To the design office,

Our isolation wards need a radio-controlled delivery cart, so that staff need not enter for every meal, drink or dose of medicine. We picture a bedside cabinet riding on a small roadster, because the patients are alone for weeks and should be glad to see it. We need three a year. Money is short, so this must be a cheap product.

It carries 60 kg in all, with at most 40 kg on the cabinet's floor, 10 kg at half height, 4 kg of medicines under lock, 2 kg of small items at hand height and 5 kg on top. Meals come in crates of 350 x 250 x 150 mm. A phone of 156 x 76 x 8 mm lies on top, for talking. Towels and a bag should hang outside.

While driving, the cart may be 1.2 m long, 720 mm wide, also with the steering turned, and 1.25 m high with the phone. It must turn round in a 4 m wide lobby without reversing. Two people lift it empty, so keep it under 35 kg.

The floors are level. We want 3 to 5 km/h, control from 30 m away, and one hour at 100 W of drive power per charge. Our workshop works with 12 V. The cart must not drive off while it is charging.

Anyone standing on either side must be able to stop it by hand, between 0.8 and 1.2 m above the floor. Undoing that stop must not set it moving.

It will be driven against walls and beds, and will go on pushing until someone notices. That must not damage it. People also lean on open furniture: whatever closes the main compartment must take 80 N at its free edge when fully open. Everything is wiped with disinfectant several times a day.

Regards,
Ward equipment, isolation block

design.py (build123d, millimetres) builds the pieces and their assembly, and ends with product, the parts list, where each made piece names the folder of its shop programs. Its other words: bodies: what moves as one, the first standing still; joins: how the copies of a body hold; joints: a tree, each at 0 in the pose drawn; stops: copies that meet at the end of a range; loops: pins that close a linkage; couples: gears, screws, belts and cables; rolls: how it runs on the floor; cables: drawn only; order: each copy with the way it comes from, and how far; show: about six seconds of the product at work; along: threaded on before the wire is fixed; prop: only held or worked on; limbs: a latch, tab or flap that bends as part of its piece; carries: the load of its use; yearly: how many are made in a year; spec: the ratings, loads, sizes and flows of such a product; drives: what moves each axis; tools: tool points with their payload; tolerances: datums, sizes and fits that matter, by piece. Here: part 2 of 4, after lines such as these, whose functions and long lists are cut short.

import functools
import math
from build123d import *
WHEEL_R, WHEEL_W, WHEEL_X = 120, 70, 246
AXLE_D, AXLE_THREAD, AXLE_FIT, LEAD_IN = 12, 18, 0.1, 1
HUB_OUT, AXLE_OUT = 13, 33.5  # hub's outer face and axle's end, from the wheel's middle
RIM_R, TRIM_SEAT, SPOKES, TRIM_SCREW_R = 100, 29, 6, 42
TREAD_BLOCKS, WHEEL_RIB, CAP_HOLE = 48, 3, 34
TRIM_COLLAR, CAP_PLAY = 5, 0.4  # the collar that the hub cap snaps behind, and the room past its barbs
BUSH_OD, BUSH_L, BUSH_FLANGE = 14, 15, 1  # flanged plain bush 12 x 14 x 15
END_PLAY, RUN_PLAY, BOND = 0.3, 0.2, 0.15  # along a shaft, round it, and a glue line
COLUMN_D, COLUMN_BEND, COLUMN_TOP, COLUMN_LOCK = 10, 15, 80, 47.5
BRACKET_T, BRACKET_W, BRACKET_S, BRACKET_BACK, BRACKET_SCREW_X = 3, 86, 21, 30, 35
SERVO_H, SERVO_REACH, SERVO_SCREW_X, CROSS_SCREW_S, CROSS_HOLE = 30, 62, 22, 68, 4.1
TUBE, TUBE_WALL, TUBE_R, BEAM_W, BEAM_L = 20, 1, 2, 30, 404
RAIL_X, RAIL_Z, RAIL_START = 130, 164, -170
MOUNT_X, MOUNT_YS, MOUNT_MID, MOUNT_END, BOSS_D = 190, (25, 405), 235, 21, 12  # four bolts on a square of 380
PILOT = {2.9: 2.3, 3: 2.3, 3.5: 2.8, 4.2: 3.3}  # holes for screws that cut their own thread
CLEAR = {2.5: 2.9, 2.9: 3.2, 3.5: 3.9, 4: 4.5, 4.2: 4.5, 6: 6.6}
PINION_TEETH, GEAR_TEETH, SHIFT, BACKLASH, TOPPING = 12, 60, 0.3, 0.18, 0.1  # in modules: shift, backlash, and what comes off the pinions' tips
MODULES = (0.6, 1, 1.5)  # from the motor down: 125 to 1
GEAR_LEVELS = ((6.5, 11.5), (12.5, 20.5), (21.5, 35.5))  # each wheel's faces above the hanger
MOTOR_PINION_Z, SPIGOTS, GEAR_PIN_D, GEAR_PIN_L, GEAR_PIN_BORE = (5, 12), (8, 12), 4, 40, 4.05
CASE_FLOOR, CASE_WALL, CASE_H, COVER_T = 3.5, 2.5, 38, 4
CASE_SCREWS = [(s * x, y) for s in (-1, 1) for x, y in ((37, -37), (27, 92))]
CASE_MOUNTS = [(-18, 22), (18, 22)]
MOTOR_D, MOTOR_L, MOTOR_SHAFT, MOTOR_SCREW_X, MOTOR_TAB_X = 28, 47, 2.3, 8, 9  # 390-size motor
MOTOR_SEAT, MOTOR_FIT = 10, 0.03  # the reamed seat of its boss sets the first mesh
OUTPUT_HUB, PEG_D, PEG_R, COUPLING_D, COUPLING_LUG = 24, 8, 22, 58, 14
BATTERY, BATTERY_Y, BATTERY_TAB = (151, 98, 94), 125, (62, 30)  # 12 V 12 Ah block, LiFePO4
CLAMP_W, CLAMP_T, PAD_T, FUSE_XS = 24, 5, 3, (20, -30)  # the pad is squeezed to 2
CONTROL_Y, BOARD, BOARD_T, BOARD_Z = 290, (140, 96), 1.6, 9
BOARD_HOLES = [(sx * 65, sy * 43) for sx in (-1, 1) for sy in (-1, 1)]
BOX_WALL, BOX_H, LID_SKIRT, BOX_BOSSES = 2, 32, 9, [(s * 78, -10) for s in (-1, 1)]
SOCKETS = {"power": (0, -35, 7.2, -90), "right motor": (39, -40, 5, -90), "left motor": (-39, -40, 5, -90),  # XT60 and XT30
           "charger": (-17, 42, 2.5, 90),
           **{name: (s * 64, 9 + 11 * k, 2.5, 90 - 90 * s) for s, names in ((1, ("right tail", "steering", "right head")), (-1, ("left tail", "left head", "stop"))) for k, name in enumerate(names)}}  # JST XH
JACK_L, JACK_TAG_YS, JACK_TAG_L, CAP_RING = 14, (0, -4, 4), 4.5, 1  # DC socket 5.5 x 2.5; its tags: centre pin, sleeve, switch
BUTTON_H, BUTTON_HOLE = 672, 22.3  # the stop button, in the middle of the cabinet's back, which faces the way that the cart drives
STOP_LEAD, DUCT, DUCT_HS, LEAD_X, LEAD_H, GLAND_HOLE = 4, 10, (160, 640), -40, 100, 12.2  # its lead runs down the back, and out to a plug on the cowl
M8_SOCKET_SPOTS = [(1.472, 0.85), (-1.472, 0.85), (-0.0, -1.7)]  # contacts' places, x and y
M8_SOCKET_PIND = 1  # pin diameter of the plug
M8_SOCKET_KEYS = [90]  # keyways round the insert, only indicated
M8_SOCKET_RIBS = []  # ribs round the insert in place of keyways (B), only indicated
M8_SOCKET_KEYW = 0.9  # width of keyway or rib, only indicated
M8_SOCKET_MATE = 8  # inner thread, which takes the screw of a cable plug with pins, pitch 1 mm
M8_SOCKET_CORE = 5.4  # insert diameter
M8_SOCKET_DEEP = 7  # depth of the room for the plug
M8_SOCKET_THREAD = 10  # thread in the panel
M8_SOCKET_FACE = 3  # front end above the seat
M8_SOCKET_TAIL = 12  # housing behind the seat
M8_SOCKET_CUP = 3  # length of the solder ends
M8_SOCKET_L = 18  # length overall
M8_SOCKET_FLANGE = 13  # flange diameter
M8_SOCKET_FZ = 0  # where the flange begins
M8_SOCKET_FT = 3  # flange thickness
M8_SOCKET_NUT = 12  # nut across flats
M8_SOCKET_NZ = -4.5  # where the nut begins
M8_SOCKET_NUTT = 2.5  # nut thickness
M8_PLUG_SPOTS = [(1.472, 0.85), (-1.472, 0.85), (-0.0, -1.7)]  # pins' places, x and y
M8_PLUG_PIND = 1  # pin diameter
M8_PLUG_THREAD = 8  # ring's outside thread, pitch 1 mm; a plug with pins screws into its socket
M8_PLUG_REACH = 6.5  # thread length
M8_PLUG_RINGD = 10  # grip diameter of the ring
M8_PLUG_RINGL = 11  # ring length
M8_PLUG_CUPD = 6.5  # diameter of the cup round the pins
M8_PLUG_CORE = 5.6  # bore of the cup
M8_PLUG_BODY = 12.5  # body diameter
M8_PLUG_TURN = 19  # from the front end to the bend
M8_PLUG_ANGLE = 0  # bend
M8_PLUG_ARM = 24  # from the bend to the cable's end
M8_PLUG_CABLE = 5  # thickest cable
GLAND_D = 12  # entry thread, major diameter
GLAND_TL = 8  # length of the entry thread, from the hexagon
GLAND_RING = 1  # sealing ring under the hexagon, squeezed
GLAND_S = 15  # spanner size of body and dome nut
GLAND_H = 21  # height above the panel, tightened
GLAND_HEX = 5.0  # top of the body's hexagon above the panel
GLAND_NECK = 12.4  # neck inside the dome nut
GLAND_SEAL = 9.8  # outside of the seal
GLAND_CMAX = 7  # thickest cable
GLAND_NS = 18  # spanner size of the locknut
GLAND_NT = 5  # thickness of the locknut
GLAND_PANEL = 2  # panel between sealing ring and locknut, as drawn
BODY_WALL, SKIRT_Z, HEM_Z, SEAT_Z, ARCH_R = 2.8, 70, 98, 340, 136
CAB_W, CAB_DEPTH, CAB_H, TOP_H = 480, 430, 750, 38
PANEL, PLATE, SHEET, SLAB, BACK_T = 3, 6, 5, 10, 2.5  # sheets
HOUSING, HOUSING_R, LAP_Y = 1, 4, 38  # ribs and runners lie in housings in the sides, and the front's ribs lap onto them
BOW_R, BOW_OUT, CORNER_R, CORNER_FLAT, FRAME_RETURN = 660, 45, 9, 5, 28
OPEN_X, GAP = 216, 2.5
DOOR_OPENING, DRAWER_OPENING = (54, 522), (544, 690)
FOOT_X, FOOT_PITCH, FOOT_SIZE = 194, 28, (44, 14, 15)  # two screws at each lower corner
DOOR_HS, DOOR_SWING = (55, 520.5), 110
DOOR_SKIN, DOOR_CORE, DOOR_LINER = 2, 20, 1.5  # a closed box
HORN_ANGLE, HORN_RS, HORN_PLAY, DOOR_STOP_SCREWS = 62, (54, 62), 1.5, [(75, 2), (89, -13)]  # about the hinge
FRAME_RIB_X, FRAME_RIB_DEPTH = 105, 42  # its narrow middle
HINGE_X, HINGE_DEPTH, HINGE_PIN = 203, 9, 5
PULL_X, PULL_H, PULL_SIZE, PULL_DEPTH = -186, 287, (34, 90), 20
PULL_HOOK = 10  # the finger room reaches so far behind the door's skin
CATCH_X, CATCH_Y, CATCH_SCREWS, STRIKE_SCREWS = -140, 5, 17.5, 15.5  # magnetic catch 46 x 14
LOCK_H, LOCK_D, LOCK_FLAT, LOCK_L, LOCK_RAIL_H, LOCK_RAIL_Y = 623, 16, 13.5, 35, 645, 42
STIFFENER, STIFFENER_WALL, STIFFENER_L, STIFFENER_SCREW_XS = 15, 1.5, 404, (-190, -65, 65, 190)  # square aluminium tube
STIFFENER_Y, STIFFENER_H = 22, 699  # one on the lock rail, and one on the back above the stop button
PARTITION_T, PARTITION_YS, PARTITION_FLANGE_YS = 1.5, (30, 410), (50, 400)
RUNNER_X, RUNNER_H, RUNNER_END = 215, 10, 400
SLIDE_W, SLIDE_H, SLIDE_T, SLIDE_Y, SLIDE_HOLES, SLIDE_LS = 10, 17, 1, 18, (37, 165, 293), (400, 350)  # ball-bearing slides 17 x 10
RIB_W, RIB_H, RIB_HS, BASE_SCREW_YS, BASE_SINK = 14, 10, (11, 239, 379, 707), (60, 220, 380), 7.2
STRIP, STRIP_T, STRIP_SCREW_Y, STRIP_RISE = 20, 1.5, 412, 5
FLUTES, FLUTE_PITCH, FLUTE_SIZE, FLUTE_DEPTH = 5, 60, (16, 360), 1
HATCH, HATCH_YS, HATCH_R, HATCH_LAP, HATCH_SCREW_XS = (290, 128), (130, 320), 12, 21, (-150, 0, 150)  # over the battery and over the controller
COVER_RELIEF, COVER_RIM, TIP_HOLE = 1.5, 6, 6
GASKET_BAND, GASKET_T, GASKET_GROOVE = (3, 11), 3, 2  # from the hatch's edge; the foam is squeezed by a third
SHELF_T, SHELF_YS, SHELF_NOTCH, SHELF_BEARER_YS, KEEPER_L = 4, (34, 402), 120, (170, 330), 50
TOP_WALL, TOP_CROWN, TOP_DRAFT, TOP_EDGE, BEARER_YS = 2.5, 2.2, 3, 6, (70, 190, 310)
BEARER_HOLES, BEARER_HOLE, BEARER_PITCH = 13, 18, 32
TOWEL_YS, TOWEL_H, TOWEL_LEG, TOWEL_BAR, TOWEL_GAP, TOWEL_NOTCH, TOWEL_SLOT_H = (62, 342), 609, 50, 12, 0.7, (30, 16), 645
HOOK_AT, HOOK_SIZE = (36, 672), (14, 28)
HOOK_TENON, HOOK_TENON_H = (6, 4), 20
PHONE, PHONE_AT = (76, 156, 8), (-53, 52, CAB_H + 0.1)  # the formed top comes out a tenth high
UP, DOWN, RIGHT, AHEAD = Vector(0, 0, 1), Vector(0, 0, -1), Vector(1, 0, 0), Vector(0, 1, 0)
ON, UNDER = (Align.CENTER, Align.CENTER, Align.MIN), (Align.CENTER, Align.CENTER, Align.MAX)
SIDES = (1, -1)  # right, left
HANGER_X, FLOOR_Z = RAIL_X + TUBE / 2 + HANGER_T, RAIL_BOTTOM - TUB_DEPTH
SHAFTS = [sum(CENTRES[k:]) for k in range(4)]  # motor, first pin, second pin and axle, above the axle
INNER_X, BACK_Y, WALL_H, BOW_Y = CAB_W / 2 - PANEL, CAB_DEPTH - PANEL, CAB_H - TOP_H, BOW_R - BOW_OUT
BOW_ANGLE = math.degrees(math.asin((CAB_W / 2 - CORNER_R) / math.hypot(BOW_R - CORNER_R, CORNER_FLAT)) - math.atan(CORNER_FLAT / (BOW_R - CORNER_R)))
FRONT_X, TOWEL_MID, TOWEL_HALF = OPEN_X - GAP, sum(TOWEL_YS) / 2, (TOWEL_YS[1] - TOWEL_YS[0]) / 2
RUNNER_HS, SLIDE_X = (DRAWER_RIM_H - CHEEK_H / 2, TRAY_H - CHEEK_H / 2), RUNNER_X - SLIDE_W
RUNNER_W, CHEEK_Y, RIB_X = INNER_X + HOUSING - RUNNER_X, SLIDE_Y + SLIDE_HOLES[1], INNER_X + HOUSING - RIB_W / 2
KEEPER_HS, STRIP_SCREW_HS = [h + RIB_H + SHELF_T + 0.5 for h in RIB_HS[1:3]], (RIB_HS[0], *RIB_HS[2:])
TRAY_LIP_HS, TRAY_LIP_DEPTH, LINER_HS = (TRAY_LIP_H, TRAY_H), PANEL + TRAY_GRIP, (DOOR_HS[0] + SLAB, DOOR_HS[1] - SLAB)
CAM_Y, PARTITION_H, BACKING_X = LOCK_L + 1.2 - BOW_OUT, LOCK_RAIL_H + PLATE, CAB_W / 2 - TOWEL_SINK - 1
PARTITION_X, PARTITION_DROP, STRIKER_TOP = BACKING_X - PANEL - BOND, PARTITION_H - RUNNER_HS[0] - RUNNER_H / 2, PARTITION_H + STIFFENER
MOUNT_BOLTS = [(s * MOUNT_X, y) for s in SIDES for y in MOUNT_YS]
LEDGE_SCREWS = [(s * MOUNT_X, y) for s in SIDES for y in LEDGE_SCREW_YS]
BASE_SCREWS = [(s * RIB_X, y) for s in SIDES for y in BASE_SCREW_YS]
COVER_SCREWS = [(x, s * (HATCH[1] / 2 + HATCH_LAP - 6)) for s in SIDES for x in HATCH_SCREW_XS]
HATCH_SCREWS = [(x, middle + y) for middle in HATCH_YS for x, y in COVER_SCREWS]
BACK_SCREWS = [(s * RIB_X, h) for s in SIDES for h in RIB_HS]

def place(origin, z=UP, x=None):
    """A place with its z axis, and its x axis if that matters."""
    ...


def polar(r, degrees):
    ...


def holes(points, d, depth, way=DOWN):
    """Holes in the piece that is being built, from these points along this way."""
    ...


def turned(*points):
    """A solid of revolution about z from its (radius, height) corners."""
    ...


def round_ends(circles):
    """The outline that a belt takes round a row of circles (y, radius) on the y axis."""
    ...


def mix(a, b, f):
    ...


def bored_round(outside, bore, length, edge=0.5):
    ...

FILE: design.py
def make_steering_gearmotor():
    with BuildPart() as unit:
        with BuildSketch():
            add(round_ends([(0, 29), (SERVO_REACH, 20)]))
        extrude(amount=SERVO_H)
        fillet(unit.faces().sort_by(Axis.Z)[-1].edges(), 3)
        with Locations((0, SERVO_REACH, SERVO_H)):
            Cylinder(MOTOR_D / 2, 38, align=ON)
        with Locations(*[(s * MOTOR_TAB_X, SERVO_REACH, SERVO_H + 38) for s in SIDES]):
            Box(0.5, 2.8, 5, align=ON)
        holes([(0, 0, 0)], 14, 6, UP)
        holes([(0, 0, 6)], 24.2, SERVO_H - 9, UP)
        holes([(0, 0, SERVO_H)], 18.1, 4)
        holes([(s * SERVO_SCREW_X, 0, 0) for s in SIDES], 4, 10, UP)
    return unit.part


def make_steering_hub():
    cross, bore = CROSS_SCREW_S - BRACKET_S - BRACKET_T, COLUMN_D / 2 + 0.05
    with BuildPart() as hub:
        add(turned((bore, 6.1), (12, 6.1), (12, SERVO_H - 3.1), (9, SERVO_H - 3.1), (9, cross + 8), (bore, cross + 8)))
        with Locations(*[(s * 13, 0, cross) for s in SIDES]):
            Box(10, 20, 18, mode=Mode.SUBTRACT)
        holes([(-10, 0, cross)], CROSS_HOLE, 20, RIGHT)
    return hub.part


# ================================================================ drive gearbox
def teeth(module, count, shift, topping=0):
    """An involute outline, 20 degrees, with a tooth on the x axis."""
    pitch, pressure = module * count / 2, math.radians(20)
    base, root, tip = pitch * math.cos(pressure), pitch + module * (shift - 1.25), pitch + module * (shift + 1 - topping)
    involute = lambda r: math.sqrt(max(r / base, 1) ** 2 - 1) - math.acos(min(base / r, 1))
    half = lambda r: math.degrees(module * (math.pi / 2 + 2 * shift * math.tan(pressure) - BACKLASH) / (2 * pitch) + involute(pitch) - involute(r))
    foot = max(base, root + 0.3 * module)
    mid, toe = (foot + tip) / 2, min(half(foot) + math.degrees(0.25 * module / root), 170 / count)
    edges = []
    for a in (k * 360 / count for k in range(count)):
        for s in SIDES:
            edges.append(Edge.make_line(polar(root, a + s * toe), polar(foot, a + s * half(foot))))
            edges.append(Edge.make_three_point_arc(*(polar(r, a + s * half(r)) for r in (foot, mid, tip))))
        edges.append(Edge.make_line(polar(tip, a - half(tip)), polar(tip, a + half(tip))))
        edges.append(Edge.make_line(polar(root, a + toe), polar(root, a + 360 / count - toe)))
    face = Face(Wire(edges))
    return face if face.normal_at().Z > 0 else -face


def pinion_faces(stage):
    """Where a pinion's teeth begin and end: they stand on the wheel before, and overlap the next."""
    return (GEAR_LEVELS[stage - 1][1], GEAR_LEVELS[stage][1] + 1) if stage else MOTOR_PINION_Z


def pinion(stage):
    z0, z1 = pinion_faces(stage)
    with BuildPart() as part:
        with BuildSketch(Plane.XY.offset(z0)):
            add(teeth(MODULES[stage], PINION_TEETH, SHIFT, TOPPING))
        extrude(amount=z1 - z0)
        if stage:
            with Locations((0, 0, z0)):
                Cylinder(SPIGOTS[stage - 1] / 2, z0 - GEAR_LEVELS[stage - 1][0], align=UNDER)  # knurled
            chamfer(part.edges().group_by(Axis.Z)[0], 0.4)
        holes([(0, 0, z1)], GEAR_PIN_BORE if stage else MOTOR_SHAFT - 0.02, z1)
    return part.part


def gear_wheel(stage):
    z0, z1 = GEAR_LEVELS[stage]
    with BuildPart() as part:
        with BuildSketch(Plane.XY.offset(z0)):
            add(teeth(MODULES[stage], GEAR_TEETH, -SHIFT))
        extrude(amount=z1 - z0)
        if stage < 2:
            holes([(0, 0, z1)], SPIGOTS[stage] - 0.05, z1)
    return part.part


def make_motor_pinion():
    return pinion(0)


def make_first_pinion():
    return pinion(1)


def make_second_pinion():
    return pinion(2)


def make_first_gear():
    return gear_wheel(0)


def make_second_gear():
    return gear_wheel(1)


def make_output_gear():
    z0, z1 = GEAR_LEVELS[2]
    with BuildPart() as gear:
        add(gear_wheel(2))
        with Locations((0, 0, z0)):
            Cylinder(OUTPUT_HUB / 2, z0 - CASE_FLOOR - 1 - END_PLAY, align=UNDER)
        holes([(0, 0, z1)], AXLE_D + RUN_PLAY, z1)
        chamfer(gear.edges().group_by(Axis.Z)[0], LEAD_IN)
        holes([(*polar(PEG_R, a), z1) for a in range(0, 360, 90)], PEG_D, z1 - z0)
    return gear.part


def case_outline(grow):
    radii = [m * (GEAR_TEETH / 2 + 1) + 1.5 + grow for m in MODULES]
    return round_ends([(0, radii[2]), (SHAFTS[2], radii[1] + 2), (SHAFTS[1], radii[0] + 1), (SHAFTS[0], MOTOR_D / 2 + grow)])


def case_plan():
    with BuildSketch() as plan:
        add(case_outline(CASE_WALL))
        with Locations(*CASE_SCREWS):
            Circle(5)
    return plan.sketch


def make_gear_case():
    with BuildPart() as case:
        with BuildSketch():
            add(case_plan())
        extrude(amount=CASE_H)
        with BuildSketch(Plane.XY.offset(CASE_FLOOR)):
            add(case_outline(0))
        extrude(amount=CASE_H, mode=Mode.SUBTRACT)
        with Locations((0, 0, CASE_FLOOR)):
            Cylinder(OUTPUT_HUB / 2 - 1, 1, align=ON)
            add(bored_round(OUTPUT_HUB + 6, OUTPUT_HUB + 0.8, 6, 0.4).moved(Pos(0, 0, -1)))  # holds the gear in line until the axle is through
        for stage in (0, 1):
            with Locations((0, SHAFTS[stage + 1])):
                Cylinder(5, GEAR_LEVELS[stage][0] - END_PLAY, align=ON)
        with Locations(*CASE_MOUNTS):
            Cylinder(4.5, GEAR_LEVELS[1][0] - 1.5, align=ON)
        holes([(0, y, 1) for y in SHAFTS[1:3]], GEAR_PIN_BORE, CASE_H, UP)
        holes([(0, 0)], AXLE_D + END_PLAY, 10, UP)
        with Locations(place((0, SHAFTS[0]), DOWN)):
            CounterSinkHole(MOTOR_SEAT / 2, MOTOR_SEAT / 2 + 0.4, CASE_FLOOR, counter_sink_angle=90)  # centres the motor's boss
        holes([(s * MOTOR_SCREW_X, SHAFTS[0]) for s in SIDES], CLEAR[2.5], CASE_FLOOR, UP)
        holes(CASE_MOUNTS, PILOT[4.2], 14, UP)
        holes([(*p, CASE_H) for p in CASE_SCREWS], PILOT[3.5], 12)
    return case.part


def make_gear_cover():
    with BuildPart() as cover:
        with BuildSketch(Plane.XY.offset(CASE_H)):
            add(case_plan())
        extrude(amount=COVER_T)
        with BuildSketch(Plane.XY.offset(CASE_H)):  # register
            add(case_outline(-0.15))
            add(case_outline(-2), mode=Mode.SUBTRACT)
        extrude(amount=-1.5)
        for stage in (1, 2):
            with Locations((0, SHAFTS[stage], CASE_H)):
                Cylinder(5, CASE_H - pinion_faces(stage)[1] - END_PLAY, align=UNDER)
        holes([(0, y, 1 + GEAR_PIN_L + RUN_PLAY) for y in SHAFTS[1:3]], GEAR_PIN_BORE, CASE_H)
        holes([(0, 0, CASE_H)], COUPLING_D + 2, COVER_T, UP)
        holes([(*p, CASE_H) for p in CASE_SCREWS], CLEAR[3.5], COVER_T, UP)
    return cover.part


def make_coupling():
    z0, z1, r = GEAR_LEVELS[2][1], WHEEL_X - WHEEL_W / 2 - BUSH_FLANGE - HANGER_X, COUPLING_D / 2
    bore, top = AXLE_D / 2 + RUN_PLAY, z1 + 3 + COUPLING_LUG
    with BuildPart() as coupling:
        add(turned((bore, z0), (r, z0), (r, top - 1), (r - 1, top), (r - 5, top), (r - 5, z0 + 5), (10, z0 + 5), (10, z1), (bore, z1)))
        with Locations((0, 0, top)):
            with PolarLocations(r - 2, SPOKES):  # slots for the wheel's ribs
                Box(12, WHEEL_RIB + 0.4, COUPLING_LUG + 0.5, align=UNDER, mode=Mode.SUBTRACT)
                Box(12, 6, 6, rotation=(45, 0, 0), mode=Mode.SUBTRACT)  # flared mouth
        with Locations((0, 0, z0)):
            with PolarLocations(PEG_R, 4):
                Cylinder((PEG_D - RUN_PLAY) / 2, 11, align=UNDER)
        chamfer(coupling.edges().group_by(Axis.Z)[0], 0.8)
    return coupling.part


def make_motor():
    with BuildPart() as motor:
        Cylinder(MOTOR_D / 2, MOTOR_L - 5, align=UNDER)
        fillet(motor.faces().sort_by(Axis.Z)[-1].edges(), 0.9)
        Cylinder(MOTOR_D / 2 - 0.5, MOTOR_L, align=UNDER)
        Cylinder((MOTOR_SEAT - MOTOR_FIT) / 2, 2, align=ON)
        with Locations((0, 0, -MOTOR_L)):
            Cylinder(5, 2.5, align=UNDER)
            with GridLocations(2 * MOTOR_TAB_X, 0, 2, 1):
                Box(0.5, 2.8, 5, align=UNDER)
        holes([(0, 0, 2)], MOTOR_SHAFT + 0.04, 12)
        holes([(s * MOTOR_SCREW_X, 0) for s in SIDES], 2.5, 3.5)
    return motor.part


def make_motor_shaft():
    with BuildPart() as shaft:
        with Locations((0, 0, MOTOR_PINION_Z[1])):
            Cylinder(MOTOR_SHAFT / 2, MOTOR_PINION_Z[1] + 9.9, align=UNDER)
        chamfer(shaft.edges().group_by(Axis.Z)[-1], 0.2)
    return shaft.part


# ================================================================ wheels
TRIM_SCREWS = [polar(TRIM_SCREW_R, 180 / SPOKES + k * 120) for k in range(3)]


def make_wheel():
    w, r, bore = WHEEL_W / 2, WHEEL_R, BUSH_OD / 2
    with BuildPart() as wheel:
        with BuildSketch(Plane.XZ) as section:
            Polygon((bore + 0.5, -w), (14, -w), (14, HUB_OUT - 2.5), (RIM_R - 9.5, HUB_OUT - 2.5), (RIM_R - 9.5, TRIM_SEAT - 2.5), (RIM_R + 2.5, TRIM_SEAT - 2.5), (RIM_R + 2.5, w - 2.5),
                    (r - 3.5, w - 2.5), (r - 3.5, 2.5 - w), (RIM_R - 4, 2.5 - w), (RIM_R - 4, -w), (r, -w), (r, w), (RIM_R, w), (RIM_R, TRIM_SEAT), (RIM_R - 12, TRIM_SEAT),
                    (RIM_R - 12, HUB_OUT), (bore + 0.5, HUB_OUT), (bore, HUB_OUT - 0.5), (bore, 0.5 - w), align=None)
            fillet(section.vertices().group_by(Axis.X)[-1], 12)
            fillet(section.vertices().filter_by(lambda v: abs(v.X - r + 3.5) < 0.01), 9)
            with Locations(*[(r, z) for z in (-12, 0, 12)]):
                Rectangle(2.4, 3, mode=Mode.SUBTRACT)
        revolve(axis=Axis.Z)
        with BuildSketch(*[Plane.XZ.rotated((0, 0, k * 360 / SPOKES)) for k in range(SPOKES)]):  # ribs
            Polygon((13, 2 - w), (40, 2 - w), (70, -16), (r - 2.5, -16), (r - 2.5, HUB_OUT - 2), (13, HUB_OUT - 2), align=None)
        extrude(amount=WHEEL_RIB / 2, both=True)
        with Locations((0, 0, -24), (0, 0, 24)):
            with PolarLocations(r, TREAD_BLOCKS, start_angle=180 / TREAD_BLOCKS):
                Box(2.4, 3, 14, mode=Mode.SUBTRACT)
        holes([(*p, HUB_OUT) for p in TRIM_SCREWS], CLEAR[3.5], 3)
    return wheel.part


def make_wheel_trim():
    face = WHEEL_W / 2 - 1.5
    with BuildPart() as trim:
        with BuildSketch(Plane.XY.offset(TRIM_SEAT)):
            Circle(RIM_R - 0.5)
            Circle(RIM_R - 8, mode=Mode.SUBTRACT)
            Circle(27)
            with PolarLocations(0, SPOKES, start_angle=180 / SPOKES):  # forked spokes
                Polygon((22, -7), (TRIM_SCREW_R + 2, -7), (RIM_R - 7, -23), (RIM_R - 5.5, -16), (TRIM_SCREW_R + 10, 0), (RIM_R - 5.5, 16), (RIM_R - 7, 23), (TRIM_SCREW_R + 2, 7), (22, 7), align=None)
        extrude(amount=face - TRIM_SEAT)
        with Locations((0, 0, TRIM_SEAT)):
            Cylinder(CAP_HOLE / 2 + 3, TRIM_COLLAR, align=UNDER)
            with Locations(*TRIM_SCREWS):
                Cylinder(4.5, TRIM_SEAT - HUB_OUT, align=UNDER)
        holes([(0, 0, face)], CAP_HOLE, 20)
        holes([(*p, HUB_OUT) for p in TRIM_SCREWS], PILOT[3.5], 13, UP)
    return trim.part


def make_hub_cap():
    face, r, catch, barb = WHEEL_W / 2 - 1.5, CAP_HOLE / 2 - 0.15, TRIM_SEAT - TRIM_COLLAR - CAP_PLAY, 0.65
    with BuildPart() as cap:
        add(turned((0, face + 1), (r - 1.2, face + 1), (r - 1.2, catch - 4), (r - 0.3, catch - 4), (r + barb, catch - 0.8), (r + barb, catch), (r, catch),
                   (r, face), (r + 4, face), (r + 3, face + 2.5), (0, face + 3.5)))
        with Locations((0, 0, face)):
            with PolarLocations(r, 4):  # leaves four snap arms
                Box(14, 19, 20, align=UNDER, mode=Mode.SUBTRACT)
    return cap.part


# ================================================================ electrics
def make_battery():
    with BuildPart() as battery:
        Box(*BATTERY, align=ON)
        fillet(battery.edges().filter_by(Axis.Z), 3)
        with Locations(*[(BATTERY_TAB[0], s * BATTERY_TAB[1], BATTERY[2]) for s in SIDES]):
            Box(6.3, 0.8, 7, align=ON)
    return battery.part


def make_battery_clamp():
    with BuildPart() as clamp:
        with BuildSketch():
            RectangleRounded(2 * RAIL_X + TUBE, CLAMP_W, 4)
        extrude(amount=CLAMP_T)
        holes([(s * RAIL_X, 0) for s in SIDES], CLEAR[4.2], CLAMP_T, UP)
        holes([(x, 0) for x in FUSE_XS], 4, CLAMP_T, UP)  # M4
    return clamp.part


def make_battery_pad():
    with BuildPart() as pad:
        with BuildSketch():
            Rectangle(BATTERY[0] - 40, CLAMP_W)
        extrude(amount=PAD_T)
    return pad.part


def make_fuse_holder():
    with BuildPart() as holder:
        Box(12, 12, 2, align=ON)
        Hole(CLEAR[4] / 2)
        with Locations((-21, 0)):
            Box(30, 14, 24, align=ON)
        fillet(holder.edges().group_by(Axis.Z)[-1], 2)
    return holder.part


def make_controller_board():
    with BuildPart() as board:
        with BuildSketch():
            RectangleRounded(*BOARD, 2)
            with Locations(*BOARD_HOLES):
                Circle(CLEAR[2.9] / 2, mode=Mode.SUBTRACT)
        extrude(amount=BOARD_T)
    return board.part


def box_plan(grow=0):
    with BuildSketch() as plan:
        RectangleRounded(BOARD[0] + 2 + 2 * (BOX_WALL + grow), BOARD[1] + 2 + 2 * (BOX_WALL + grow), 5 + grow)
        SlotCenterPoint(mix(*BOX_BOSSES, 0.5), BOX_BOSSES[0], 9 + 2 * grow)
    return plan.sketch


def make_controller_case():
    with BuildPart() as case:
        with BuildSketch():
            add(box_plan())
        extrude(amount=BOX_H)
        with BuildSketch(Plane.XY.offset(BOX_WALL)):
            RectangleRounded(BOARD[0] + 2, BOARD[1] + 2, 3)
        extrude(amount=BOX_H, mode=Mode.SUBTRACT)
        with BuildSketch(Plane.XY.offset(BOARD_Z)):  # the sockets stand out through notches in the walls
            for x, y, pitch, facing in SOCKETS.values():
                with Locations(Location((x, y), facing)):
                    Rectangle(18, 2 * pitch + 7, align=(Align.MIN, Align.CENTER))
        extrude(amount=BOX_H, mode=Mode.SUBTRACT)
        with Locations(*BOARD_HOLES):
            Cylinder(3.25, BOARD_Z, align=ON)
        with Locations(*[(s * x, y) for s in SIDES for x, y in ((18, -43), (66, 0))]):  # props beside the sockets
            Cylinder(2, BOARD_Z, align=ON)
        holes([(*p, BOARD_Z) for p in BOARD_HOLES], PILOT[2.9], BOARD_Z)
        holes(BOX_BOSSES, PILOT[3.5], BOX_H, UP)
    return case.part


def make_controller_lid():
    """Closed on top; its skirt sheds drips clear of the sockets."""
    with BuildPart() as lid:
        with BuildSketch(Plane.XY.offset(-LID_SKIRT)):
            add(box_plan(0.4 + BOX_WALL))
        extrude(amount=LID_SKIRT + BOX_WALL)
        with BuildSketch():
            add(box_plan(0.4))
        extrude(amount=-LID_SKIRT, mode=Mode.SUBTRACT)
        chamfer(lid.edges().group_by(Axis.Z)[0], 0.5)
        holes(BOX_BOSSES, CLEAR[3.5], BOX_WALL, UP)
    return lid.part


def make_switch_body():
    with BuildPart() as body:
        Cylinder(13, 2.2, align=ON)
        fillet(body.edges().group_by(Axis.Z)[-1], 1.1)
        Cylinder(11.35, 17, align=UNDER)
        with BuildSketch(Plane.XZ):  # sprung wings
            Polygon((10, -BODY_WALL), (11.5, -BODY_WALL), (12.2, -BODY_WALL - 0.4), (11.1, -16), (10, -16), align=None)
            mirror(about=Plane.YZ)
        extrude(amount=2.5, both=True)
        Sphere(9.8, mode=Mode.SUBTRACT)
        with Locations((0, -3.5, -17), (0, 3.5, -17)):
            Box(6.3, 0.8, 8, align=UNDER)
    return body.part


def make_switch_rocker():
    with BuildPart() as rocker:
        Sphere(9.6)
        for tilt, side in ((0, Align.MAX), (20, Align.MIN)):
            with Locations(Location((0, 0, 2), (tilt, 0, 0))):
                Box(30, 30, 20, align=(Align.CENTER, side, Align.MIN), mode=Mode.SUBTRACT)
    return rocker.part


def make_stop_body():
    with BuildPart() as body:
        Cylinder(14.75, 11, align=ON)
        fillet(body.edges().group_by(Axis.Z)[-1], 1.2)
        Cylinder(11, 13, align=UNDER)
        holes([(0, 0, 11)], 18.3, 12)
    return body.part


def make_stop_head():
    with BuildPart() as head:
        with Locations((0, 0, 20)):
            Cylinder(15, 19, align=ON)
        fillet(head.edges().group_by(Axis.Z)[-1], 9.5)
        with Locations((0, 0, 20)):
            Cylinder(9, 14, align=UNDER)
    return head.part


def make_stop_nut():
    with BuildPart() as ring:
        Cylinder(14.5, 6, align=UNDER)
        with PolarLocations(14.5, 12):
            Cylinder(1.4, 6, align=UNDER, mode=Mode.SUBTRACT)
        Hole(11)
    return ring.part


def make_stop_contacts():
    with BuildPart() as contacts:
        with Locations((0, 0, -13)):
            Box(29.5, 29.5, 6, align=UNDER)
            Box(9.7, 38, 34, align=UNDER)
    return contacts.part


def duct(length):
    """Along z, with its lid on."""
    with BuildPart() as part:
        with BuildSketch():
            Rectangle(DUCT, DUCT)
            Rectangle(DUCT - 1.6, DUCT - 1.6, mode=Mode.SUBTRACT)
        extrude(amount=length)
    return part.part


def make_charge_jack():
    """Its switch tag meets the sleeve until a plug enters."""
    with BuildPart() as jack:
        Cylinder(6, JACK_L, align=UNDER)  # M12 x 1
        Box(12, 11, JACK_L, align=UNDER, mode=Mode.INTERSECT)
        Cylinder(6.9, 2, align=ON)
        holes([(0, 0, 2)], 6.3, 10)
        with Locations((0, 0, 1)):
            Cylinder(1.225, 9, align=UNDER)
        with Locations(*[(0, y, -JACK_L) for y in JACK_TAG_YS]):
            Box(2.2, 0.4, JACK_TAG_L, align=UNDER)
    return jack.part


def make_jack_cap():
    """Shut. Its tether ends in a ring that seals the jack's flange to the deck."""
    top = CAP_RING + 4
    with BuildPart() as cap:
        with BuildSketch(Plane.XZ):
            with Locations((7, top / 2)):
                SlotOverall(20, top)
                SlotOverall(20 - 2 * CAP_RING, top - 2 * CAP_RING, mode=Mode.SUBTRACT)
                Rectangle(10, top, align=(Align.MIN, Align.CENTER), mode=Mode.INTERSECT)
        extrude(amount=2, both=True)
        add(washer(12, 16, CAP_RING))
        add(turned((0, top), (7.5, top), (7.5, top - 2), (3.2, top - 2), (3.2, top - 6), (1.6, top - 6), (1.6, top - 2), (0, top - 2)))
    return cap.part


def make_m8_socket_shell():
    with BuildPart() as shell:
        with Locations((0, 0, -M8_SOCKET_TAIL)):
            Cylinder(M8_SOCKET_THREAD / 2, M8_SOCKET_TAIL + M8_SOCKET_FACE, align=(Align.CENTER, Align.CENTER, Align.MIN))
        with Locations((0, 0, M8_SOCKET_FZ)):
            Cylinder(M8_SOCKET_FLANGE / 2, M8_SOCKET_FT, align=(Align.CENTER, Align.CENTER, Align.MIN))
        chamfer(shell.faces().sort_by(Axis.Z)[-1].edges(), 0.4)
        Cylinder(M8_SOCKET_MATE / 2, 3 * M8_SOCKET_L, mode=Mode.SUBTRACT)
    return shell.part


def make_m8_socket_insert():
    with BuildPart() as insert:
        with Locations((0, 0, -M8_SOCKET_TAIL)):
            Cylinder(M8_SOCKET_MATE / 2 - 0.03, M8_SOCKET_TAIL + M8_SOCKET_FACE - M8_SOCKET_DEEP, align=(Align.CENTER, Align.CENTER, Align.MIN))
            Cylinder(M8_SOCKET_CORE / 2, M8_SOCKET_TAIL + M8_SOCKET_FACE - 0.5, align=(Align.CENTER, Align.CENTER, Align.MIN))
        for turn in M8_SOCKET_KEYS:  # keyways of the coding
            with Locations(Location((0, 0, M8_SOCKET_FACE), (0, 0, turn)) * Location((M8_SOCKET_CORE / 2, 0, 0))):
                Box(0.7, M8_SOCKET_KEYW, 2 * M8_SOCKET_DEEP, mode=Mode.SUBTRACT)
        for turn in M8_SOCKET_RIBS:  # coding B has a rib instead, so that no A plug enters
            with Locations(Location((0, 0, M8_SOCKET_FACE - 0.5 - M8_SOCKET_DEEP / 2), (0, 0, turn)) * Location((M8_SOCKET_CORE / 2, 0, 0))):
                Box(1.2, M8_SOCKET_KEYW, M8_SOCKET_DEEP)
        with Locations(*M8_SOCKET_SPOTS):
            Cylinder(M8_SOCKET_PIND / 2 + 0.23, 3 * M8_SOCKET_L, mode=Mode.SUBTRACT)
    return insert.part


def make_m8_socket_contacts():
    with BuildPart() as contacts:
        with BuildSketch(Plane.XY.offset(-M8_SOCKET_TAIL - M8_SOCKET_CUP)):
            with Locations(*M8_SOCKET_SPOTS):
                Circle(M8_SOCKET_PIND / 2 + 0.2)
        extrude(amount=M8_SOCKET_L - 0.8)
        for z, depth in ((M8_SOCKET_FACE - 0.8, -M8_SOCKET_DEEP), (-M8_SOCKET_TAIL - M8_SOCKET_CUP, M8_SOCKET_CUP - 0.8)):  # for the plug's pins, and for the solder
            with BuildSketch(Plane.XY.offset(z)):
                with Locations(*M8_SOCKET_SPOTS):
                    Circle(M8_SOCKET_PIND / 2 + 0.02)
            extrude(amount=depth, mode=Mode.SUBTRACT)
    return contacts.part


def make_m8_socket_nut():
    with BuildPart() as nut:
        with BuildSketch(Plane.XY.offset(M8_SOCKET_NZ)):
            RegularPolygon(M8_SOCKET_NUT / 2, 6, major_radius=False)
            Circle(M8_SOCKET_THREAD / 2 + 0.04, mode=Mode.SUBTRACT)
        extrude(amount=M8_SOCKET_NUTT)
    return nut.part


def make_m8_plug_body():
    arm = Location((0, 0, M8_PLUG_TURN), (0, M8_PLUG_ANGLE, 0))
    with BuildPart() as body:
        with Locations((0, 0, 0.4)):
            Cylinder(M8_PLUG_CUPD / 2, M8_PLUG_RINGL + 1, align=(Align.CENTER, Align.CENTER, Align.MIN))
        with Locations((0, 0, M8_PLUG_RINGL + 0.1)):
            Cylinder(M8_PLUG_BODY / 2, M8_PLUG_TURN - M8_PLUG_RINGL - 0.1, align=(Align.CENTER, Align.CENTER, Align.MIN))
        with Locations((0, 0, M8_PLUG_TURN)):
            Sphere(M8_PLUG_BODY / 2)  # the elbow, hidden in a straight plug
        with BuildSketch(Plane(arm)):
            Circle(M8_PLUG_BODY / 2)
        extrude(amount=M8_PLUG_ARM - 10)
        with BuildSketch(Plane(arm * Location((0, 0, M8_PLUG_ARM - 10)))):
            Circle(M8_PLUG_BODY / 2 - 0.8)
            with PolarLocations(M8_PLUG_BODY / 2 - 0.8, 12):  # the gland nut's grip
                Circle(0.7, mode=Mode.SUBTRACT)
        extrude(amount=10)
        with BuildSketch(Plane(arm * Location((0, 0, M8_PLUG_ARM)))):
            Circle(M8_PLUG_CABLE / 2)
        extrude(amount=-12, mode=Mode.SUBTRACT)
        with BuildSketch():
            Circle(M8_PLUG_CORE / 2)
        extrude(amount=M8_PLUG_REACH + 0.5, mode=Mode.SUBTRACT)
        with Locations((0, M8_PLUG_CORE / 2, 0.4)):  # the key
            Box(0.7, 0.5, M8_PLUG_REACH + 0.5, align=(Align.CENTER, Align.CENTER, Align.MIN))
        with Locations(*M8_PLUG_SPOTS):
            Cylinder(M8_PLUG_PIND / 2 + 0.03, 2 * M8_PLUG_RINGL, mode=Mode.SUBTRACT)
    return body.part

def make_m8_plug_ring():
    with BuildPart() as ring:
        Cylinder(M8_PLUG_THREAD / 2, M8_PLUG_RINGL, align=(Align.CENTER, Align.CENTER, Align.MIN))
        chamfer(ring.faces().sort_by(Axis.Z)[0].edges(), 0.4)
        with BuildSketch(Plane.XY.offset(M8_PLUG_REACH)):
            Circle(M8_PLUG_RINGD / 2)
            with PolarLocations(M8_PLUG_RINGD / 2, 24):
                Rectangle(0.7, 0.7, mode=Mode.SUBTRACT)
        extrude(amount=M8_PLUG_RINGL - M8_PLUG_REACH)
        Cylinder(M8_PLUG_CUPD / 2 + 0.1, 3 * M8_PLUG_RINGL, mode=Mode.SUBTRACT)
    return ring.part


def make_m8_plug_pins():
    with BuildPart() as pins:
        with BuildSketch(Plane.XY.offset(1.5)):
            with Locations(*M8_PLUG_SPOTS):
                Circle(M8_PLUG_PIND / 2)
        extrude(amount=M8_PLUG_RINGL - 1.5)
        chamfer(pins.faces().group_by(Axis.Z)[0].edges(), 0.2 * M8_PLUG_PIND)
    return pins.part


def gland_helper(s, z, h):
    with BuildPart() as hexagon:
        with Locations((0, 0, z)):
            Cylinder(0.578 * s, h, align=(Align.CENTER, Align.CENTER, Align.MIN))
        chamfer(hexagon.faces().sort_by(Axis.Z)[-1].edges(), 0.05 * s)
        with BuildSketch(Plane.XY.offset(z)):
            RegularPolygon(s / 2, 6, major_radius=False)
        extrude(amount=h, mode=Mode.INTERSECT)
    return hexagon.part


def make_gland_body():
    r, top, end = GLAND_D / 2, 0.66 * GLAND_H, GLAND_RING - GLAND_TL
    with BuildPart() as body:
        add(gland_helper(GLAND_S, GLAND_RING, GLAND_HEX - GLAND_RING))
        with BuildSketch(Plane.XZ):  # entry thread below, neck for the dome nut above
            Polygon((0, end), (r - 0.7, end), (r, end + 0.7), (r, GLAND_RING + 0.5), (GLAND_NECK / 2, GLAND_RING + 0.5), (GLAND_NECK / 2, top), (0, top), align=None)
        revolve(axis=Axis.Z)
        with BuildSketch(Plane.XZ):  # cable bore, and the pocket of the seal
            Polygon((0, -GLAND_TL - 1), (GLAND_CMAX / 2 + 0.4, -GLAND_TL - 1), (GLAND_CMAX / 2 + 0.4, GLAND_HEX), (GLAND_SEAL / 2, GLAND_HEX), (GLAND_SEAL / 2, top + 1), (0, top + 1), align=None)
        revolve(axis=Axis.Z, mode=Mode.SUBTRACT)
    return body.part


def make_gland_seal():
    with BuildPart() as seal:
        with BuildSketch(Plane.XZ):
            Polygon((GLAND_CMAX / 2, GLAND_HEX), (GLAND_SEAL / 2 - 0.05, GLAND_HEX), (GLAND_SEAL / 2 - 0.05, 0.7 * GLAND_H), (GLAND_CMAX / 2 + 0.6, 0.93 * GLAND_H), (GLAND_CMAX / 2, 0.93 * GLAND_H), align=None)
        revolve(axis=Axis.Z)
        with BuildSketch():  # the sealing ring under the hexagon
            Circle(GLAND_S / 2)
            Circle(GLAND_D / 2 + 0.1, mode=Mode.SUBTRACT)
        extrude(amount=GLAND_RING)
    return seal.part


def make_gland_dome_nut():
    low, mouth = GLAND_HEX + 1, GLAND_CMAX / 2 + 0.7
    with BuildPart() as nut:
        add(gland_helper(GLAND_S, low, 0.64 * GLAND_H - low))
        with BuildSketch(Plane.XZ):  # the rounded dome
            with BuildLine():
                Polyline((0, low), (0.48 * GLAND_S, low), (0.48 * GLAND_S, 0.7 * GLAND_H))
                RadiusArc((0.48 * GLAND_S, 0.7 * GLAND_H), (mouth + 0.5, GLAND_H), -0.42 * GLAND_S)
                Polyline((mouth + 0.5, GLAND_H), (0, GLAND_H), (0, low))
            make_face()
        revolve(axis=Axis.Z)
        with BuildSketch(Plane.XZ):  # thread, then the cone that squeezes the seal
            Polygon((0, low - 1), (GLAND_NECK / 2 + 0.05, low - 1), (GLAND_NECK / 2 + 0.05, 0.67 * GLAND_H), (GLAND_SEAL / 2, 0.7 * GLAND_H + 0.1), (mouth, 0.93 * GLAND_H), (mouth, GLAND_H + 1), (0, GLAND_H + 1), align=None)
        revolve(axis=Axis.Z, mode=Mode.SUBTRACT)
    return nut.part


def make_gland_locknut():
    with BuildPart() as nut:
        add(gland_helper(GLAND_NS, GLAND_PANEL, GLAND_NT), rotation=(180, 0, 0))
        Cylinder(GLAND_D / 2 + 0.05, 4 * GLAND_H, mode=Mode.SUBTRACT)
    return nut.part


def make_phone():
    with BuildPart() as phone:
        with BuildSketch():
            RectangleRounded(*PHONE[:2], 9)
        extrude(amount=PHONE[2])
        fillet(phone.edges().filter_by(Axis.Z, reverse=True), 2)
    return phone.part


# ================================================================ cabinet
def bow_angle(x):
    return math.degrees(math.asin(x / BOW_R))


def bow_point(angle, depth):
    x, y = polar(BOW_R - depth, angle - 90)
    return Vector(x, BOW_Y + y)


def bow_plane(x, h, depth=0):
    """The plane that touches the bowed front at x and this height, facing out."""
    out = Vector(*polar(1, bow_angle(x) - 90))
    return Plane(bow_point(bow_angle(x), depth) + UP * h, x_dir=UP.cross(out), z_dir=out)


def bow_band(half, outer, inner):
    """A strip of the front between two depths, with radial ends."""
    a = bow_angle(half)
    with BuildSketch() as band:
        with BuildLine():
            for depth in (outer, inner):
                ThreePointArc(*(bow_point(k * a, depth) for k in (-1, 0, 1)))
            for s in SIDES:
                Line(bow_point(s * a, outer), bow_point(s * a, inner))
        make_face()
    return band.sketch


def cabinet_plan(depth, rear):
    """The cabinet's plan, this far inside its outer faces, back to y = rear."""
    along = Vector(*polar(CORNER_FLAT, BOW_ANGLE))
    start, centre = bow_point(BOW_ANGLE, depth), bow_point(BOW_ANGLE, CORNER_R) + along
    side = centre + RIGHT * (CORNER_R - depth)
    flip = lambda p, s: (s * p.X, p.Y)
    with BuildSketch() as plan:
        with BuildLine():
            ThreePointArc(flip(start, -1), bow_point(0, depth), start)
            for s in SIDES:
                Line(flip(start, s), flip(start + along, s))
                RadiusArc(flip(start + along, s), flip(side, s), s * (depth - CORNER_R))
                Line(flip(side, s), (s * side.X, rear))
            Line((-side.X, rear), (side.X, rear))
        make_face()
    return plan.sketch


def bow_plate(half, depth, rear):
    """A flat plate with straight sides whose front edge follows the bow."""
    with BuildSketch() as plate:
        with Locations((0, BOW_Y)):
            Circle(BOW_R - depth)
        with Locations((0, rear)):
            Rectangle(2 * half, 2 * BOW_Y, align=(Align.CENTER, Align.MAX), mode=Mode.INTERSECT)
    return plate.sketch


def bowed_panel(heights, depth=0, thick=PANEL):
    with BuildPart() as panel:
        with BuildSketch(Plane.XY.offset(heights[0])):
            add(bow_band(FRONT_X, depth, depth + thick))
        extrude(amount=heights[1] - heights[0])
    return panel.part


def frame_openings():
    with BuildSketch() as openings:
        for low, high in (DOOR_OPENING, DRAWER_OPENING):
            with Locations((0, (low + high) / 2)):
                RectangleRounded(2 * OPEN_X, high - low, 3)
    return openings.sketch


FEET = [Pos(0, BOW_Y, PLATE) * Rot(0, 0, s * bow_angle(FOOT_X)) * Pos(0, -BOW_Y, 0) for s in SIDES]
FOOT_HOLES = [bow_plane(s * FOOT_PITCH / 2, FOOT_SIZE[2] / 2) for s in SIDES]
FOOT_SCREWS = [foot * Location(plane) for foot in FEET for plane in FOOT_HOLES]


def make_front_frame():
    with BuildPart() as frame:
        with BuildSketch():
            add(cabinet_plan(0, FRAME_RETURN))
            add(cabinet_plan(PANEL, FRAME_RETURN + 1), mode=Mode.SUBTRACT)
        extrude(amount=WALL_H)
        with BuildSketch(Plane.XZ):
            add(frame_openings())
        extrude(amount=BOW_OUT + 1, mode=Mode.SUBTRACT)
        with Locations(*FOOT_SCREWS):
            Cylinder(CLEAR[3.5] / 2, 3 * PANEL, mode=Mode.SUBTRACT)
    return frame.part


def make_foot_block():
    with BuildPart() as block:
        with BuildSketch():
            add(bow_band(FOOT_SIZE[0] / 2, PANEL, PANEL + FOOT_SIZE[1]))
        extrude(amount=FOOT_SIZE[2])
        for plane in FOOT_HOLES:
            holes([plane.origin], PILOT[3.5], 2 * FOOT_SIZE[1], -plane.z_dir)
    return block.part


HINGE_AT = bow_point(bow_angle(HINGE_X), HINGE_DEPTH)
DOOR_STOP = Pos(HINGE_AT) * Rot(0, 0, HORN_ANGLE + DOOR_SWING)
DOOR_STOP_HOLES = [(DOOR_STOP * Pos(*p)).position for p in DOOR_STOP_SCREWS]
CATCH_HOLES = [(CATCH_X + s * CATCH_SCREWS, CATCH_Y + 8.6) for s in SIDES]


def make_frame_rib():
    with BuildPart() as rib:
        with BuildSketch():
            add(cabinet_plan(PANEL, LAP_Y))
            add(bow_plate(FRAME_RIB_X, FRAME_RIB_DEPTH, LAP_Y + 1), mode=Mode.SUBTRACT)
            with Locations(*[(s * MOUNT_X, MOUNT_YS[0] + 10) for s in SIDES]):
                SlotCenterToCenter(20, 22, rotation=90, mode=Mode.SUBTRACT)  # way for the mounting bolts
        extrude(amount=PLATE)
        holes([HINGE_AT], HINGE_PIN + RUN_PLAY, PLATE, UP)
        holes(CATCH_HOLES, PILOT[2.9], PLATE, UP)
        holes(DOOR_STOP_HOLES, CLEAR[3.5], PLATE, UP)
    return rib.part


def make_lock_rail():
    with BuildPart() as rail:
        with BuildSketch():
            add(cabinet_plan(PANEL, LOCK_RAIL_Y))
            Rectangle(2 * OPEN_X, 4 * BOW_OUT, mode=Mode.SUBTRACT)
            add(bow_plate(OPEN_X + 1, TRAY_LIP_DEPTH + PANEL + 1, LOCK_RAIL_Y))
            with Locations((8, CAM_Y)):
                RectangleRounded(36, 4.5, 1, mode=Mode.SUBTRACT)  # for the lock's cam
        extrude(amount=PLATE)
        holes([(x, STIFFENER_Y) for x in STIFFENER_SCREW_XS], CLEAR[2.9], PLATE, UP)
    return rail.part


def make_stiffener():
    """Along x, with the face that is screwed on z = 0."""
    with BuildPart() as stiffener:
        with BuildSketch(Plane.YZ):
            with Locations((0, STIFFENER / 2)):
                Rectangle(STIFFENER, STIFFENER)
                Rectangle(STIFFENER - 2 * STIFFENER_WALL, STIFFENER - 2 * STIFFENER_WALL, mode=Mode.SUBTRACT)
        extrude(amount=STIFFENER_L / 2, both=True)
        holes([(x, 0) for x in STIFFENER_SCREW_XS], PILOT[2.9], STIFFENER / 2, UP)
    return stiffener.part


def partition_flanges():
    """Where each flange leaves the flat, with its x axis outward, and its length."""
    side, middle = PARTITION_X - 2 * PARTITION_T, sum(PARTITION_FLANGE_YS) / 2
    return [*((place((s * side, middle), UP, RIGHT * s), PARTITION_FLANGE_YS[1] - PARTITION_FLANGE_YS[0]) for s in SIDES),
            (place((0, PARTITION_YS[1] - 2 * PARTITION_T), UP, AHEAD), 2 * (SLIDE_X - 2))]


def partition_plan():
    with BuildSketch() as plan:
        with Locations((0, PARTITION_YS[0])):
            Rectangle(2 * (PARTITION_X - 2 * PARTITION_T), PARTITION_YS[1] - PARTITION_YS[0] - 2 * PARTITION_T, align=(Align.CENTER, Align.MIN))
    return plan.sketch


def make_partition():
    """Roofs the drawer, which so stays closed with the tray out. It lies on the lock rail, and its side flanges stand on the drawer's runners."""
    t = PARTITION_T
    with BuildPart() as partition:
        with BuildSketch():
            add(partition_plan())
        extrude(amount=t)
        for at, length in partition_flanges():
            with BuildSketch(Plane(at * Pos(0, 0, -t) * Rot(90, 0, 0))):
                Circle(2 * t)
                Circle(t, mode=Mode.SUBTRACT)
                Rectangle(2 * t, 2 * t, align=Align.MIN, mode=Mode.INTERSECT)
                with Locations((t, 0)):
                    Rectangle(t, PARTITION_DROP - t, align=(Align.MIN, Align.MAX))
            extrude(amount=length / 2, both=True)
    return partition.part


def towel_slot():
    """Where the folded rail lies, about the middle of its pivots. The slot's two lower ends stop the legs when they stand level."""
    top, reach = TOWEL_LEG + TOWEL_GAP, TOWEL_HALF + TOWEL_BAR / 2 + TOWEL_GAP
    with BuildSketch() as slot:
        with Locations((0, top)):
            Rectangle(2 * reach, top + TOWEL_BAR, align=(Align.CENTER, Align.MAX))
            RectangleRounded(TOWEL_NOTCH[0], 2 * TOWEL_NOTCH[1], 12)  # finger room
        with Locations((0, TOWEL_SLOT_H - TOWEL_H)):
            Rectangle(2 * (reach - TOWEL_BAR - 2 * TOWEL_GAP), 2 * TOWEL_LEG, align=(Align.CENTER, Align.MAX), mode=Mode.SUBTRACT)
    return slot.sketch


def side_blank(side):
    """A side panel before it is routed, seen from inside the cabinet."""
    with BuildPart() as blank:
        with BuildSketch():
            with Locations((-side * (FRAME_RETURN + CAB_DEPTH) / 2, WALL_H / 2)):
                Rectangle(CAB_DEPTH - FRAME_RETURN, WALL_H)
            with Locations((-side * TOWEL_MID, TOWEL_H)):
                add(towel_slot(), mode=Mode.SUBTRACT)
            with Locations((-side * HOOK_AT[0], HOOK_AT[1] + HOOK_TENON_H)):
                Rectangle(*(size + 2 * RUN_PLAY for size in HOOK_TENON), mode=Mode.SUBTRACT)
        extrude(amount=PANEL)
    return blank.part


def housings(side):
    """The middle, length and width of each housing for a rib, keeper or runner."""
    bars = [(RIB_HS, FRAME_RETURN, CAB_DEPTH, RIB_H), (KEEPER_HS, BACK_Y - KEEPER_L, CAB_DEPTH, RIB_H), (RUNNER_HS, FRAME_RETURN, RUNNER_END, RUNNER_H)]
    return [((-side * (y0 + y1) / 2, h), y1 - y0 + 2 * HOUSING_R + 2, high + RUN_PLAY) for heights, y0, y1, high in bars for h in heights]


def side_panel(side):
    with BuildPart() as panel:
        add(side_blank(side))
        with BuildSketch(Plane.XY.offset(PANEL)):
            for middle, length, width in housings(side):
                with Locations(middle):
                    RectangleRounded(length, width, HOUSING_R)
        extrude(amount=-HOUSING, mode=Mode.SUBTRACT)
    return panel.part


def make_right_side_panel():
    return side_panel(1)


def make_left_side_panel():
    return side_panel(-1)


def make_side_rib():
    with BuildPart() as rib:
        with Locations((0, FRAME_RETURN)):
            Box(RIB_W, BACK_Y - FRAME_RETURN, RIB_H, align=(Align.CENTER, Align.MIN, Align.CENTER))
        holes([(0, y, RIB_H / 2) for y in BASE_SCREW_YS], PILOT[3.5], RIB_H)
        holes([(-RIB_W / 2, STRIP_SCREW_Y, 0)], PILOT[3.5], RIB_W, RIGHT)
        holes([(0, BACK_Y, 0)], PILOT[3.5], 12, -AHEAD)
    return rib.part


def make_shelf_keeper():
    """Holds a rear corner of the shelf down."""
    with BuildPart() as keeper:
        Box(RIB_W, KEEPER_L, RIB_H, align=(Align.CENTER, Align.MAX, Align.CENTER))
    return keeper.part


def make_runner():
    """Packs a slide out from the side panel, to the edge of the opening."""
    with BuildPart() as runner:
        with Locations((0, FRAME_RETURN)):
            Box(RUNNER_W, RUNNER_END - FRAME_RETURN, RUNNER_H, align=(Align.MIN, Align.MIN, Align.CENTER))
        holes([(0, SLIDE_Y + y, 0) for y in SLIDE_HOLES], PILOT[2.9], 11, RIGHT)
    return runner.part


def make_corner_strip():
    """Drilled in both legs, so that it serves either corner. Its upper end locates the top."""
    with BuildPart() as strip:
        with BuildSketch(Plane.XY.offset(PLATE)):
            Polygon((0, 0), (STRIP, 0), (STRIP, STRIP_T), (STRIP_T, STRIP_T), (STRIP_T, STRIP), (0, STRIP), align=None)
        extrude(amount=WALL_H + STRIP_RISE - PLATE)
        for through, along in ((RIGHT, AHEAD), (AHEAD, RIGHT)):
            holes([along * (BACK_Y - STRIP_SCREW_Y) + UP * h for h in STRIP_SCREW_HS], CLEAR[3.5], STRIP_T, through)
    return strip.part


def make_back_panel():
    """Outside up; its x runs to the car's left."""
    with BuildPart() as back:
        with BuildSketch():
            Rectangle(2 * INNER_X - 0.6, WALL_H, align=(Align.CENTER, Align.MIN))
        extrude(amount=BACK_T)
        with BuildSketch(Plane.XY.offset(BACK_T)):
            with Locations((0, WALL_H / 2)):
                with GridLocations(FLUTE_PITCH, 0, FLUTES, 1):
                    SlotOverall(*FLUTE_SIZE[::-1], rotation=90)
        extrude(amount=-FLUTE_DEPTH, mode=Mode.SUBTRACT)
        holes(BACK_SCREWS, CLEAR[4], BACK_T, UP)  # wide, for the ribs' scatter
        holes([(x, STIFFENER_H) for x in STIFFENER_SCREW_XS], CLEAR[2.9], BACK_T, UP)
        holes([(0, BUTTON_H)], BUTTON_HOLE, BACK_T, UP)
        holes([(-LEAD_X, LEAD_H)], GLAND_HOLE, BACK_T, UP)
    return back.part


def hatch_outline(grow=0):
    with BuildSketch() as outline:
        RectangleRounded(HATCH[0] + 2 * grow, HATCH[1] + 2 * grow, HATCH_R + grow)
    return outline.sketch


def make_base():
    with BuildPart() as base:
        with BuildSketch():
            add(cabinet_plan(PANEL, BACK_Y))
            with Locations(*[(0, y) for y in HATCH_YS]):
                add(hatch_outline(), mode=Mode.SUBTRACT)
        extrude(amount=PLATE)
        for points, d in ((MOUNT_BOLTS, CLEAR[6]), (LEDGE_SCREWS, 11), (HATCH_SCREWS, PILOT[3.5])):
            holes(points, d, PLATE, UP)
        with Locations(*[place(p, DOWN) for p in BASE_SCREWS]):
            CounterSinkHole(CLEAR[3.5] / 2, BASE_SINK / 2, PLATE, counter_sink_angle=90)
    return base.part


def cover_relief():
    with BuildSketch() as relief:
        RectangleRounded(HATCH[0] - 2 * COVER_RIM, HATCH[1] - 2 * COVER_RIM, HATCH_R)
    return relief.sketch


def make_battery_cover():
    """Groove up. The controller's hatch has the same cover."""
    with BuildPart() as cover:
        with BuildSketch():
            RectangleRounded(HATCH[0] + 2 * HATCH_LAP, HATCH[1] + 2 * HATCH_LAP, HATCH_R)
        extrude(amount=SHEET)
        with BuildSketch(Plane.XY.offset(SHEET)):
            add(hatch_outline(GASKET_BAND[1]))
            add(hatch_outline(GASKET_BAND[0]), mode=Mode.SUBTRACT)
        extrude(amount=-GASKET_GROOVE, mode=Mode.SUBTRACT)
        with BuildSketch(Plane.XY.offset(SHEET)):
            add(cover_relief())
        extrude(amount=-COVER_RELIEF, mode=Mode.SUBTRACT)
        holes(COVER_SCREWS, CLEAR[3.5], SHEET, UP)
    return cover.part


def make_cover_gasket():
    with BuildPart() as gasket:
        with BuildSketch():
            add(hatch_outline(GASKET_BAND[1] - 1))
            add(hatch_outline(GASKET_BAND[0] + 1), mode=Mode.SUBTRACT)
        extrude(amount=GASKET_T)
    return gasket.part


def make_shelf():
    with BuildPart() as shelf:
        with BuildSketch():
            with Locations((0, sum(SHELF_YS) / 2)):
                RectangleRounded(2 * INNER_X - 1.5, SHELF_YS[1] - SHELF_YS[0], 4)
            with Locations((-INNER_X, SHELF_YS[0])):
                RectangleRounded(2 * SHELF_NOTCH + 60, 2 * SHELF_NOTCH, 70, mode=Mode.SUBTRACT)  # room for a flask
            with Locations((0, 290)):
                with GridLocations(70, 0, 6, 1):
                    with Locations((0, -80), (0, 0), (0, 75)):
                        Circle(8, mode=Mode.SUBTRACT)
        extrude(amount=SHELF_T)
    return shelf.part


def bearer(half, height, cut, thick, toes=()):
    """A strip on edge whose two upper corners are cut back; it may have a toe under each end."""
    side = [*toes, (half, 0), (half, 8), (half - cut, height)]
    with BuildPart() as part:
        with BuildSketch():
            Polygon(*side, *[(-x, y) for x, y in side[::-1]], align=None)
        extrude(amount=thick)
    return part.part


def make_shelf_bearer():
    return bearer(RIB_X - RIB_W / 2 - 1, 22, 40, PLATE)


def make_top_bearer():
    x = RIB_X - RIB_W / 2 - END_PLAY  # its toes drop between the two upper ribs
    with BuildPart() as part:
        add(bearer(INNER_X - 1, TOP_H - TOP_CROWN, 12, PANEL, [(x - 24, 0), (x - 16, -8), (x - 2, -8), (x, -5), (x, 0)]))
        with Locations((0, (TOP_H - TOP_CROWN) / 2)):
            with GridLocations(BEARER_PITCH, 0, BEARER_HOLES, 1):
                Hole(BEARER_HOLE / 2)
    return part.part


def top_form(depth=0, crown=0):
    """The top as a solid, this far under its sides and its crown."""
    with BuildPart() as form:
        with BuildSketch(Plane.XY.offset(-10)) as plan:
            grow = 10 * math.tan(math.radians(TOP_DRAFT))
            add(cabinet_plan(depth - grow, CAB_DEPTH - depth + grow))
            fillet(plan.vertices().group_by(Axis.Y)[-1], CORNER_R - depth + grow)
        extrude(amount=TOP_H + 10 - crown, taper=TOP_DRAFT)
        fillet(form.faces().sort_by(Axis.Z)[-1].edges(), TOP_EDGE - depth)
    return form.part


def make_top():
    with BuildPart() as top:
        add(top_form())
        add(top_form(TOP_WALL, TOP_CROWN), mode=Mode.SUBTRACT)
        split(bisect_by=Plane.XY.offset(BOND))
    return top.part


def half_moon(chord, rise):
    """A circular segment that stands on the x axis."""
    with BuildSketch() as moon:
        with BuildLine():
            ThreePointArc((-chord / 2, 0), (0, rise), (chord / 2, 0))
            Line((-chord / 2, 0), (chord / 2, 0))
        make_face()
    return moon.sketch


def pull_outline(grow=0):
    """The door pull's half moon, about its middle."""
    with BuildSketch() as outline:
        with Locations(Location((-PULL_SIZE[0] / 2, 0), -90)):
            add(half_moon(*PULL_SIZE[::-1]))
        fillet(outline.vertices(), 4)
        if grow:
            offset(amount=grow)
    return outline.sketch


PULL = bow_plane(PULL_X + PULL_SIZE[0] / 2, PULL_H)


def make_door():
    with BuildPart() as door:
        add(bowed_panel(DOOR_HS, 0, DOOR_SKIN))
        with BuildSketch(PULL):
            add(pull_outline())
        extrude(amount=8, both=True, mode=Mode.SUBTRACT)
    return door.part


def make_door_liner():
    return bowed_panel(LINER_HS, DOOR_SKIN + DOOR_CORE, DOOR_LINER)


def make_door_pull():
    lip, wall = DOOR_SKIN + 2.2, 1.6
    with BuildPart() as pull:
        with BuildSketch(PULL):
            add(pull_outline(PULL_HOOK + wall))
        extrude(amount=-PULL_DEPTH - wall)
        with BuildSketch():
            add(bow_band(OPEN_X, -5, DOOR_SKIN + BOND))
        extrude(amount=WALL_H, mode=Mode.SUBTRACT)
        with BuildSketch(PULL.offset(-0.8)):
            add(pull_outline(-0.3))
        extrude(amount=-6)
        with BuildSketch(PULL):
            add(pull_outline(-2))
        extrude(amount=-PULL_DEPTH, mode=Mode.SUBTRACT)
        with BuildSketch(PULL.offset(-lip)):
            add(pull_outline(PULL_HOOK))
        extrude(amount=lip - PULL_DEPTH, mode=Mode.SUBTRACT)
    return pull.part


def make_door_rib():
    with BuildPart() as rib:
        with BuildSketch():
            add(bow_band(FRONT_X, DOOR_SKIN, DOOR_SKIN + DOOR_CORE + DOOR_LINER))
        extrude(amount=SLAB)
        holes([HINGE_AT], HINGE_PIN, SLAB, UP)  # the pin's grooves bite here
    return rib.part
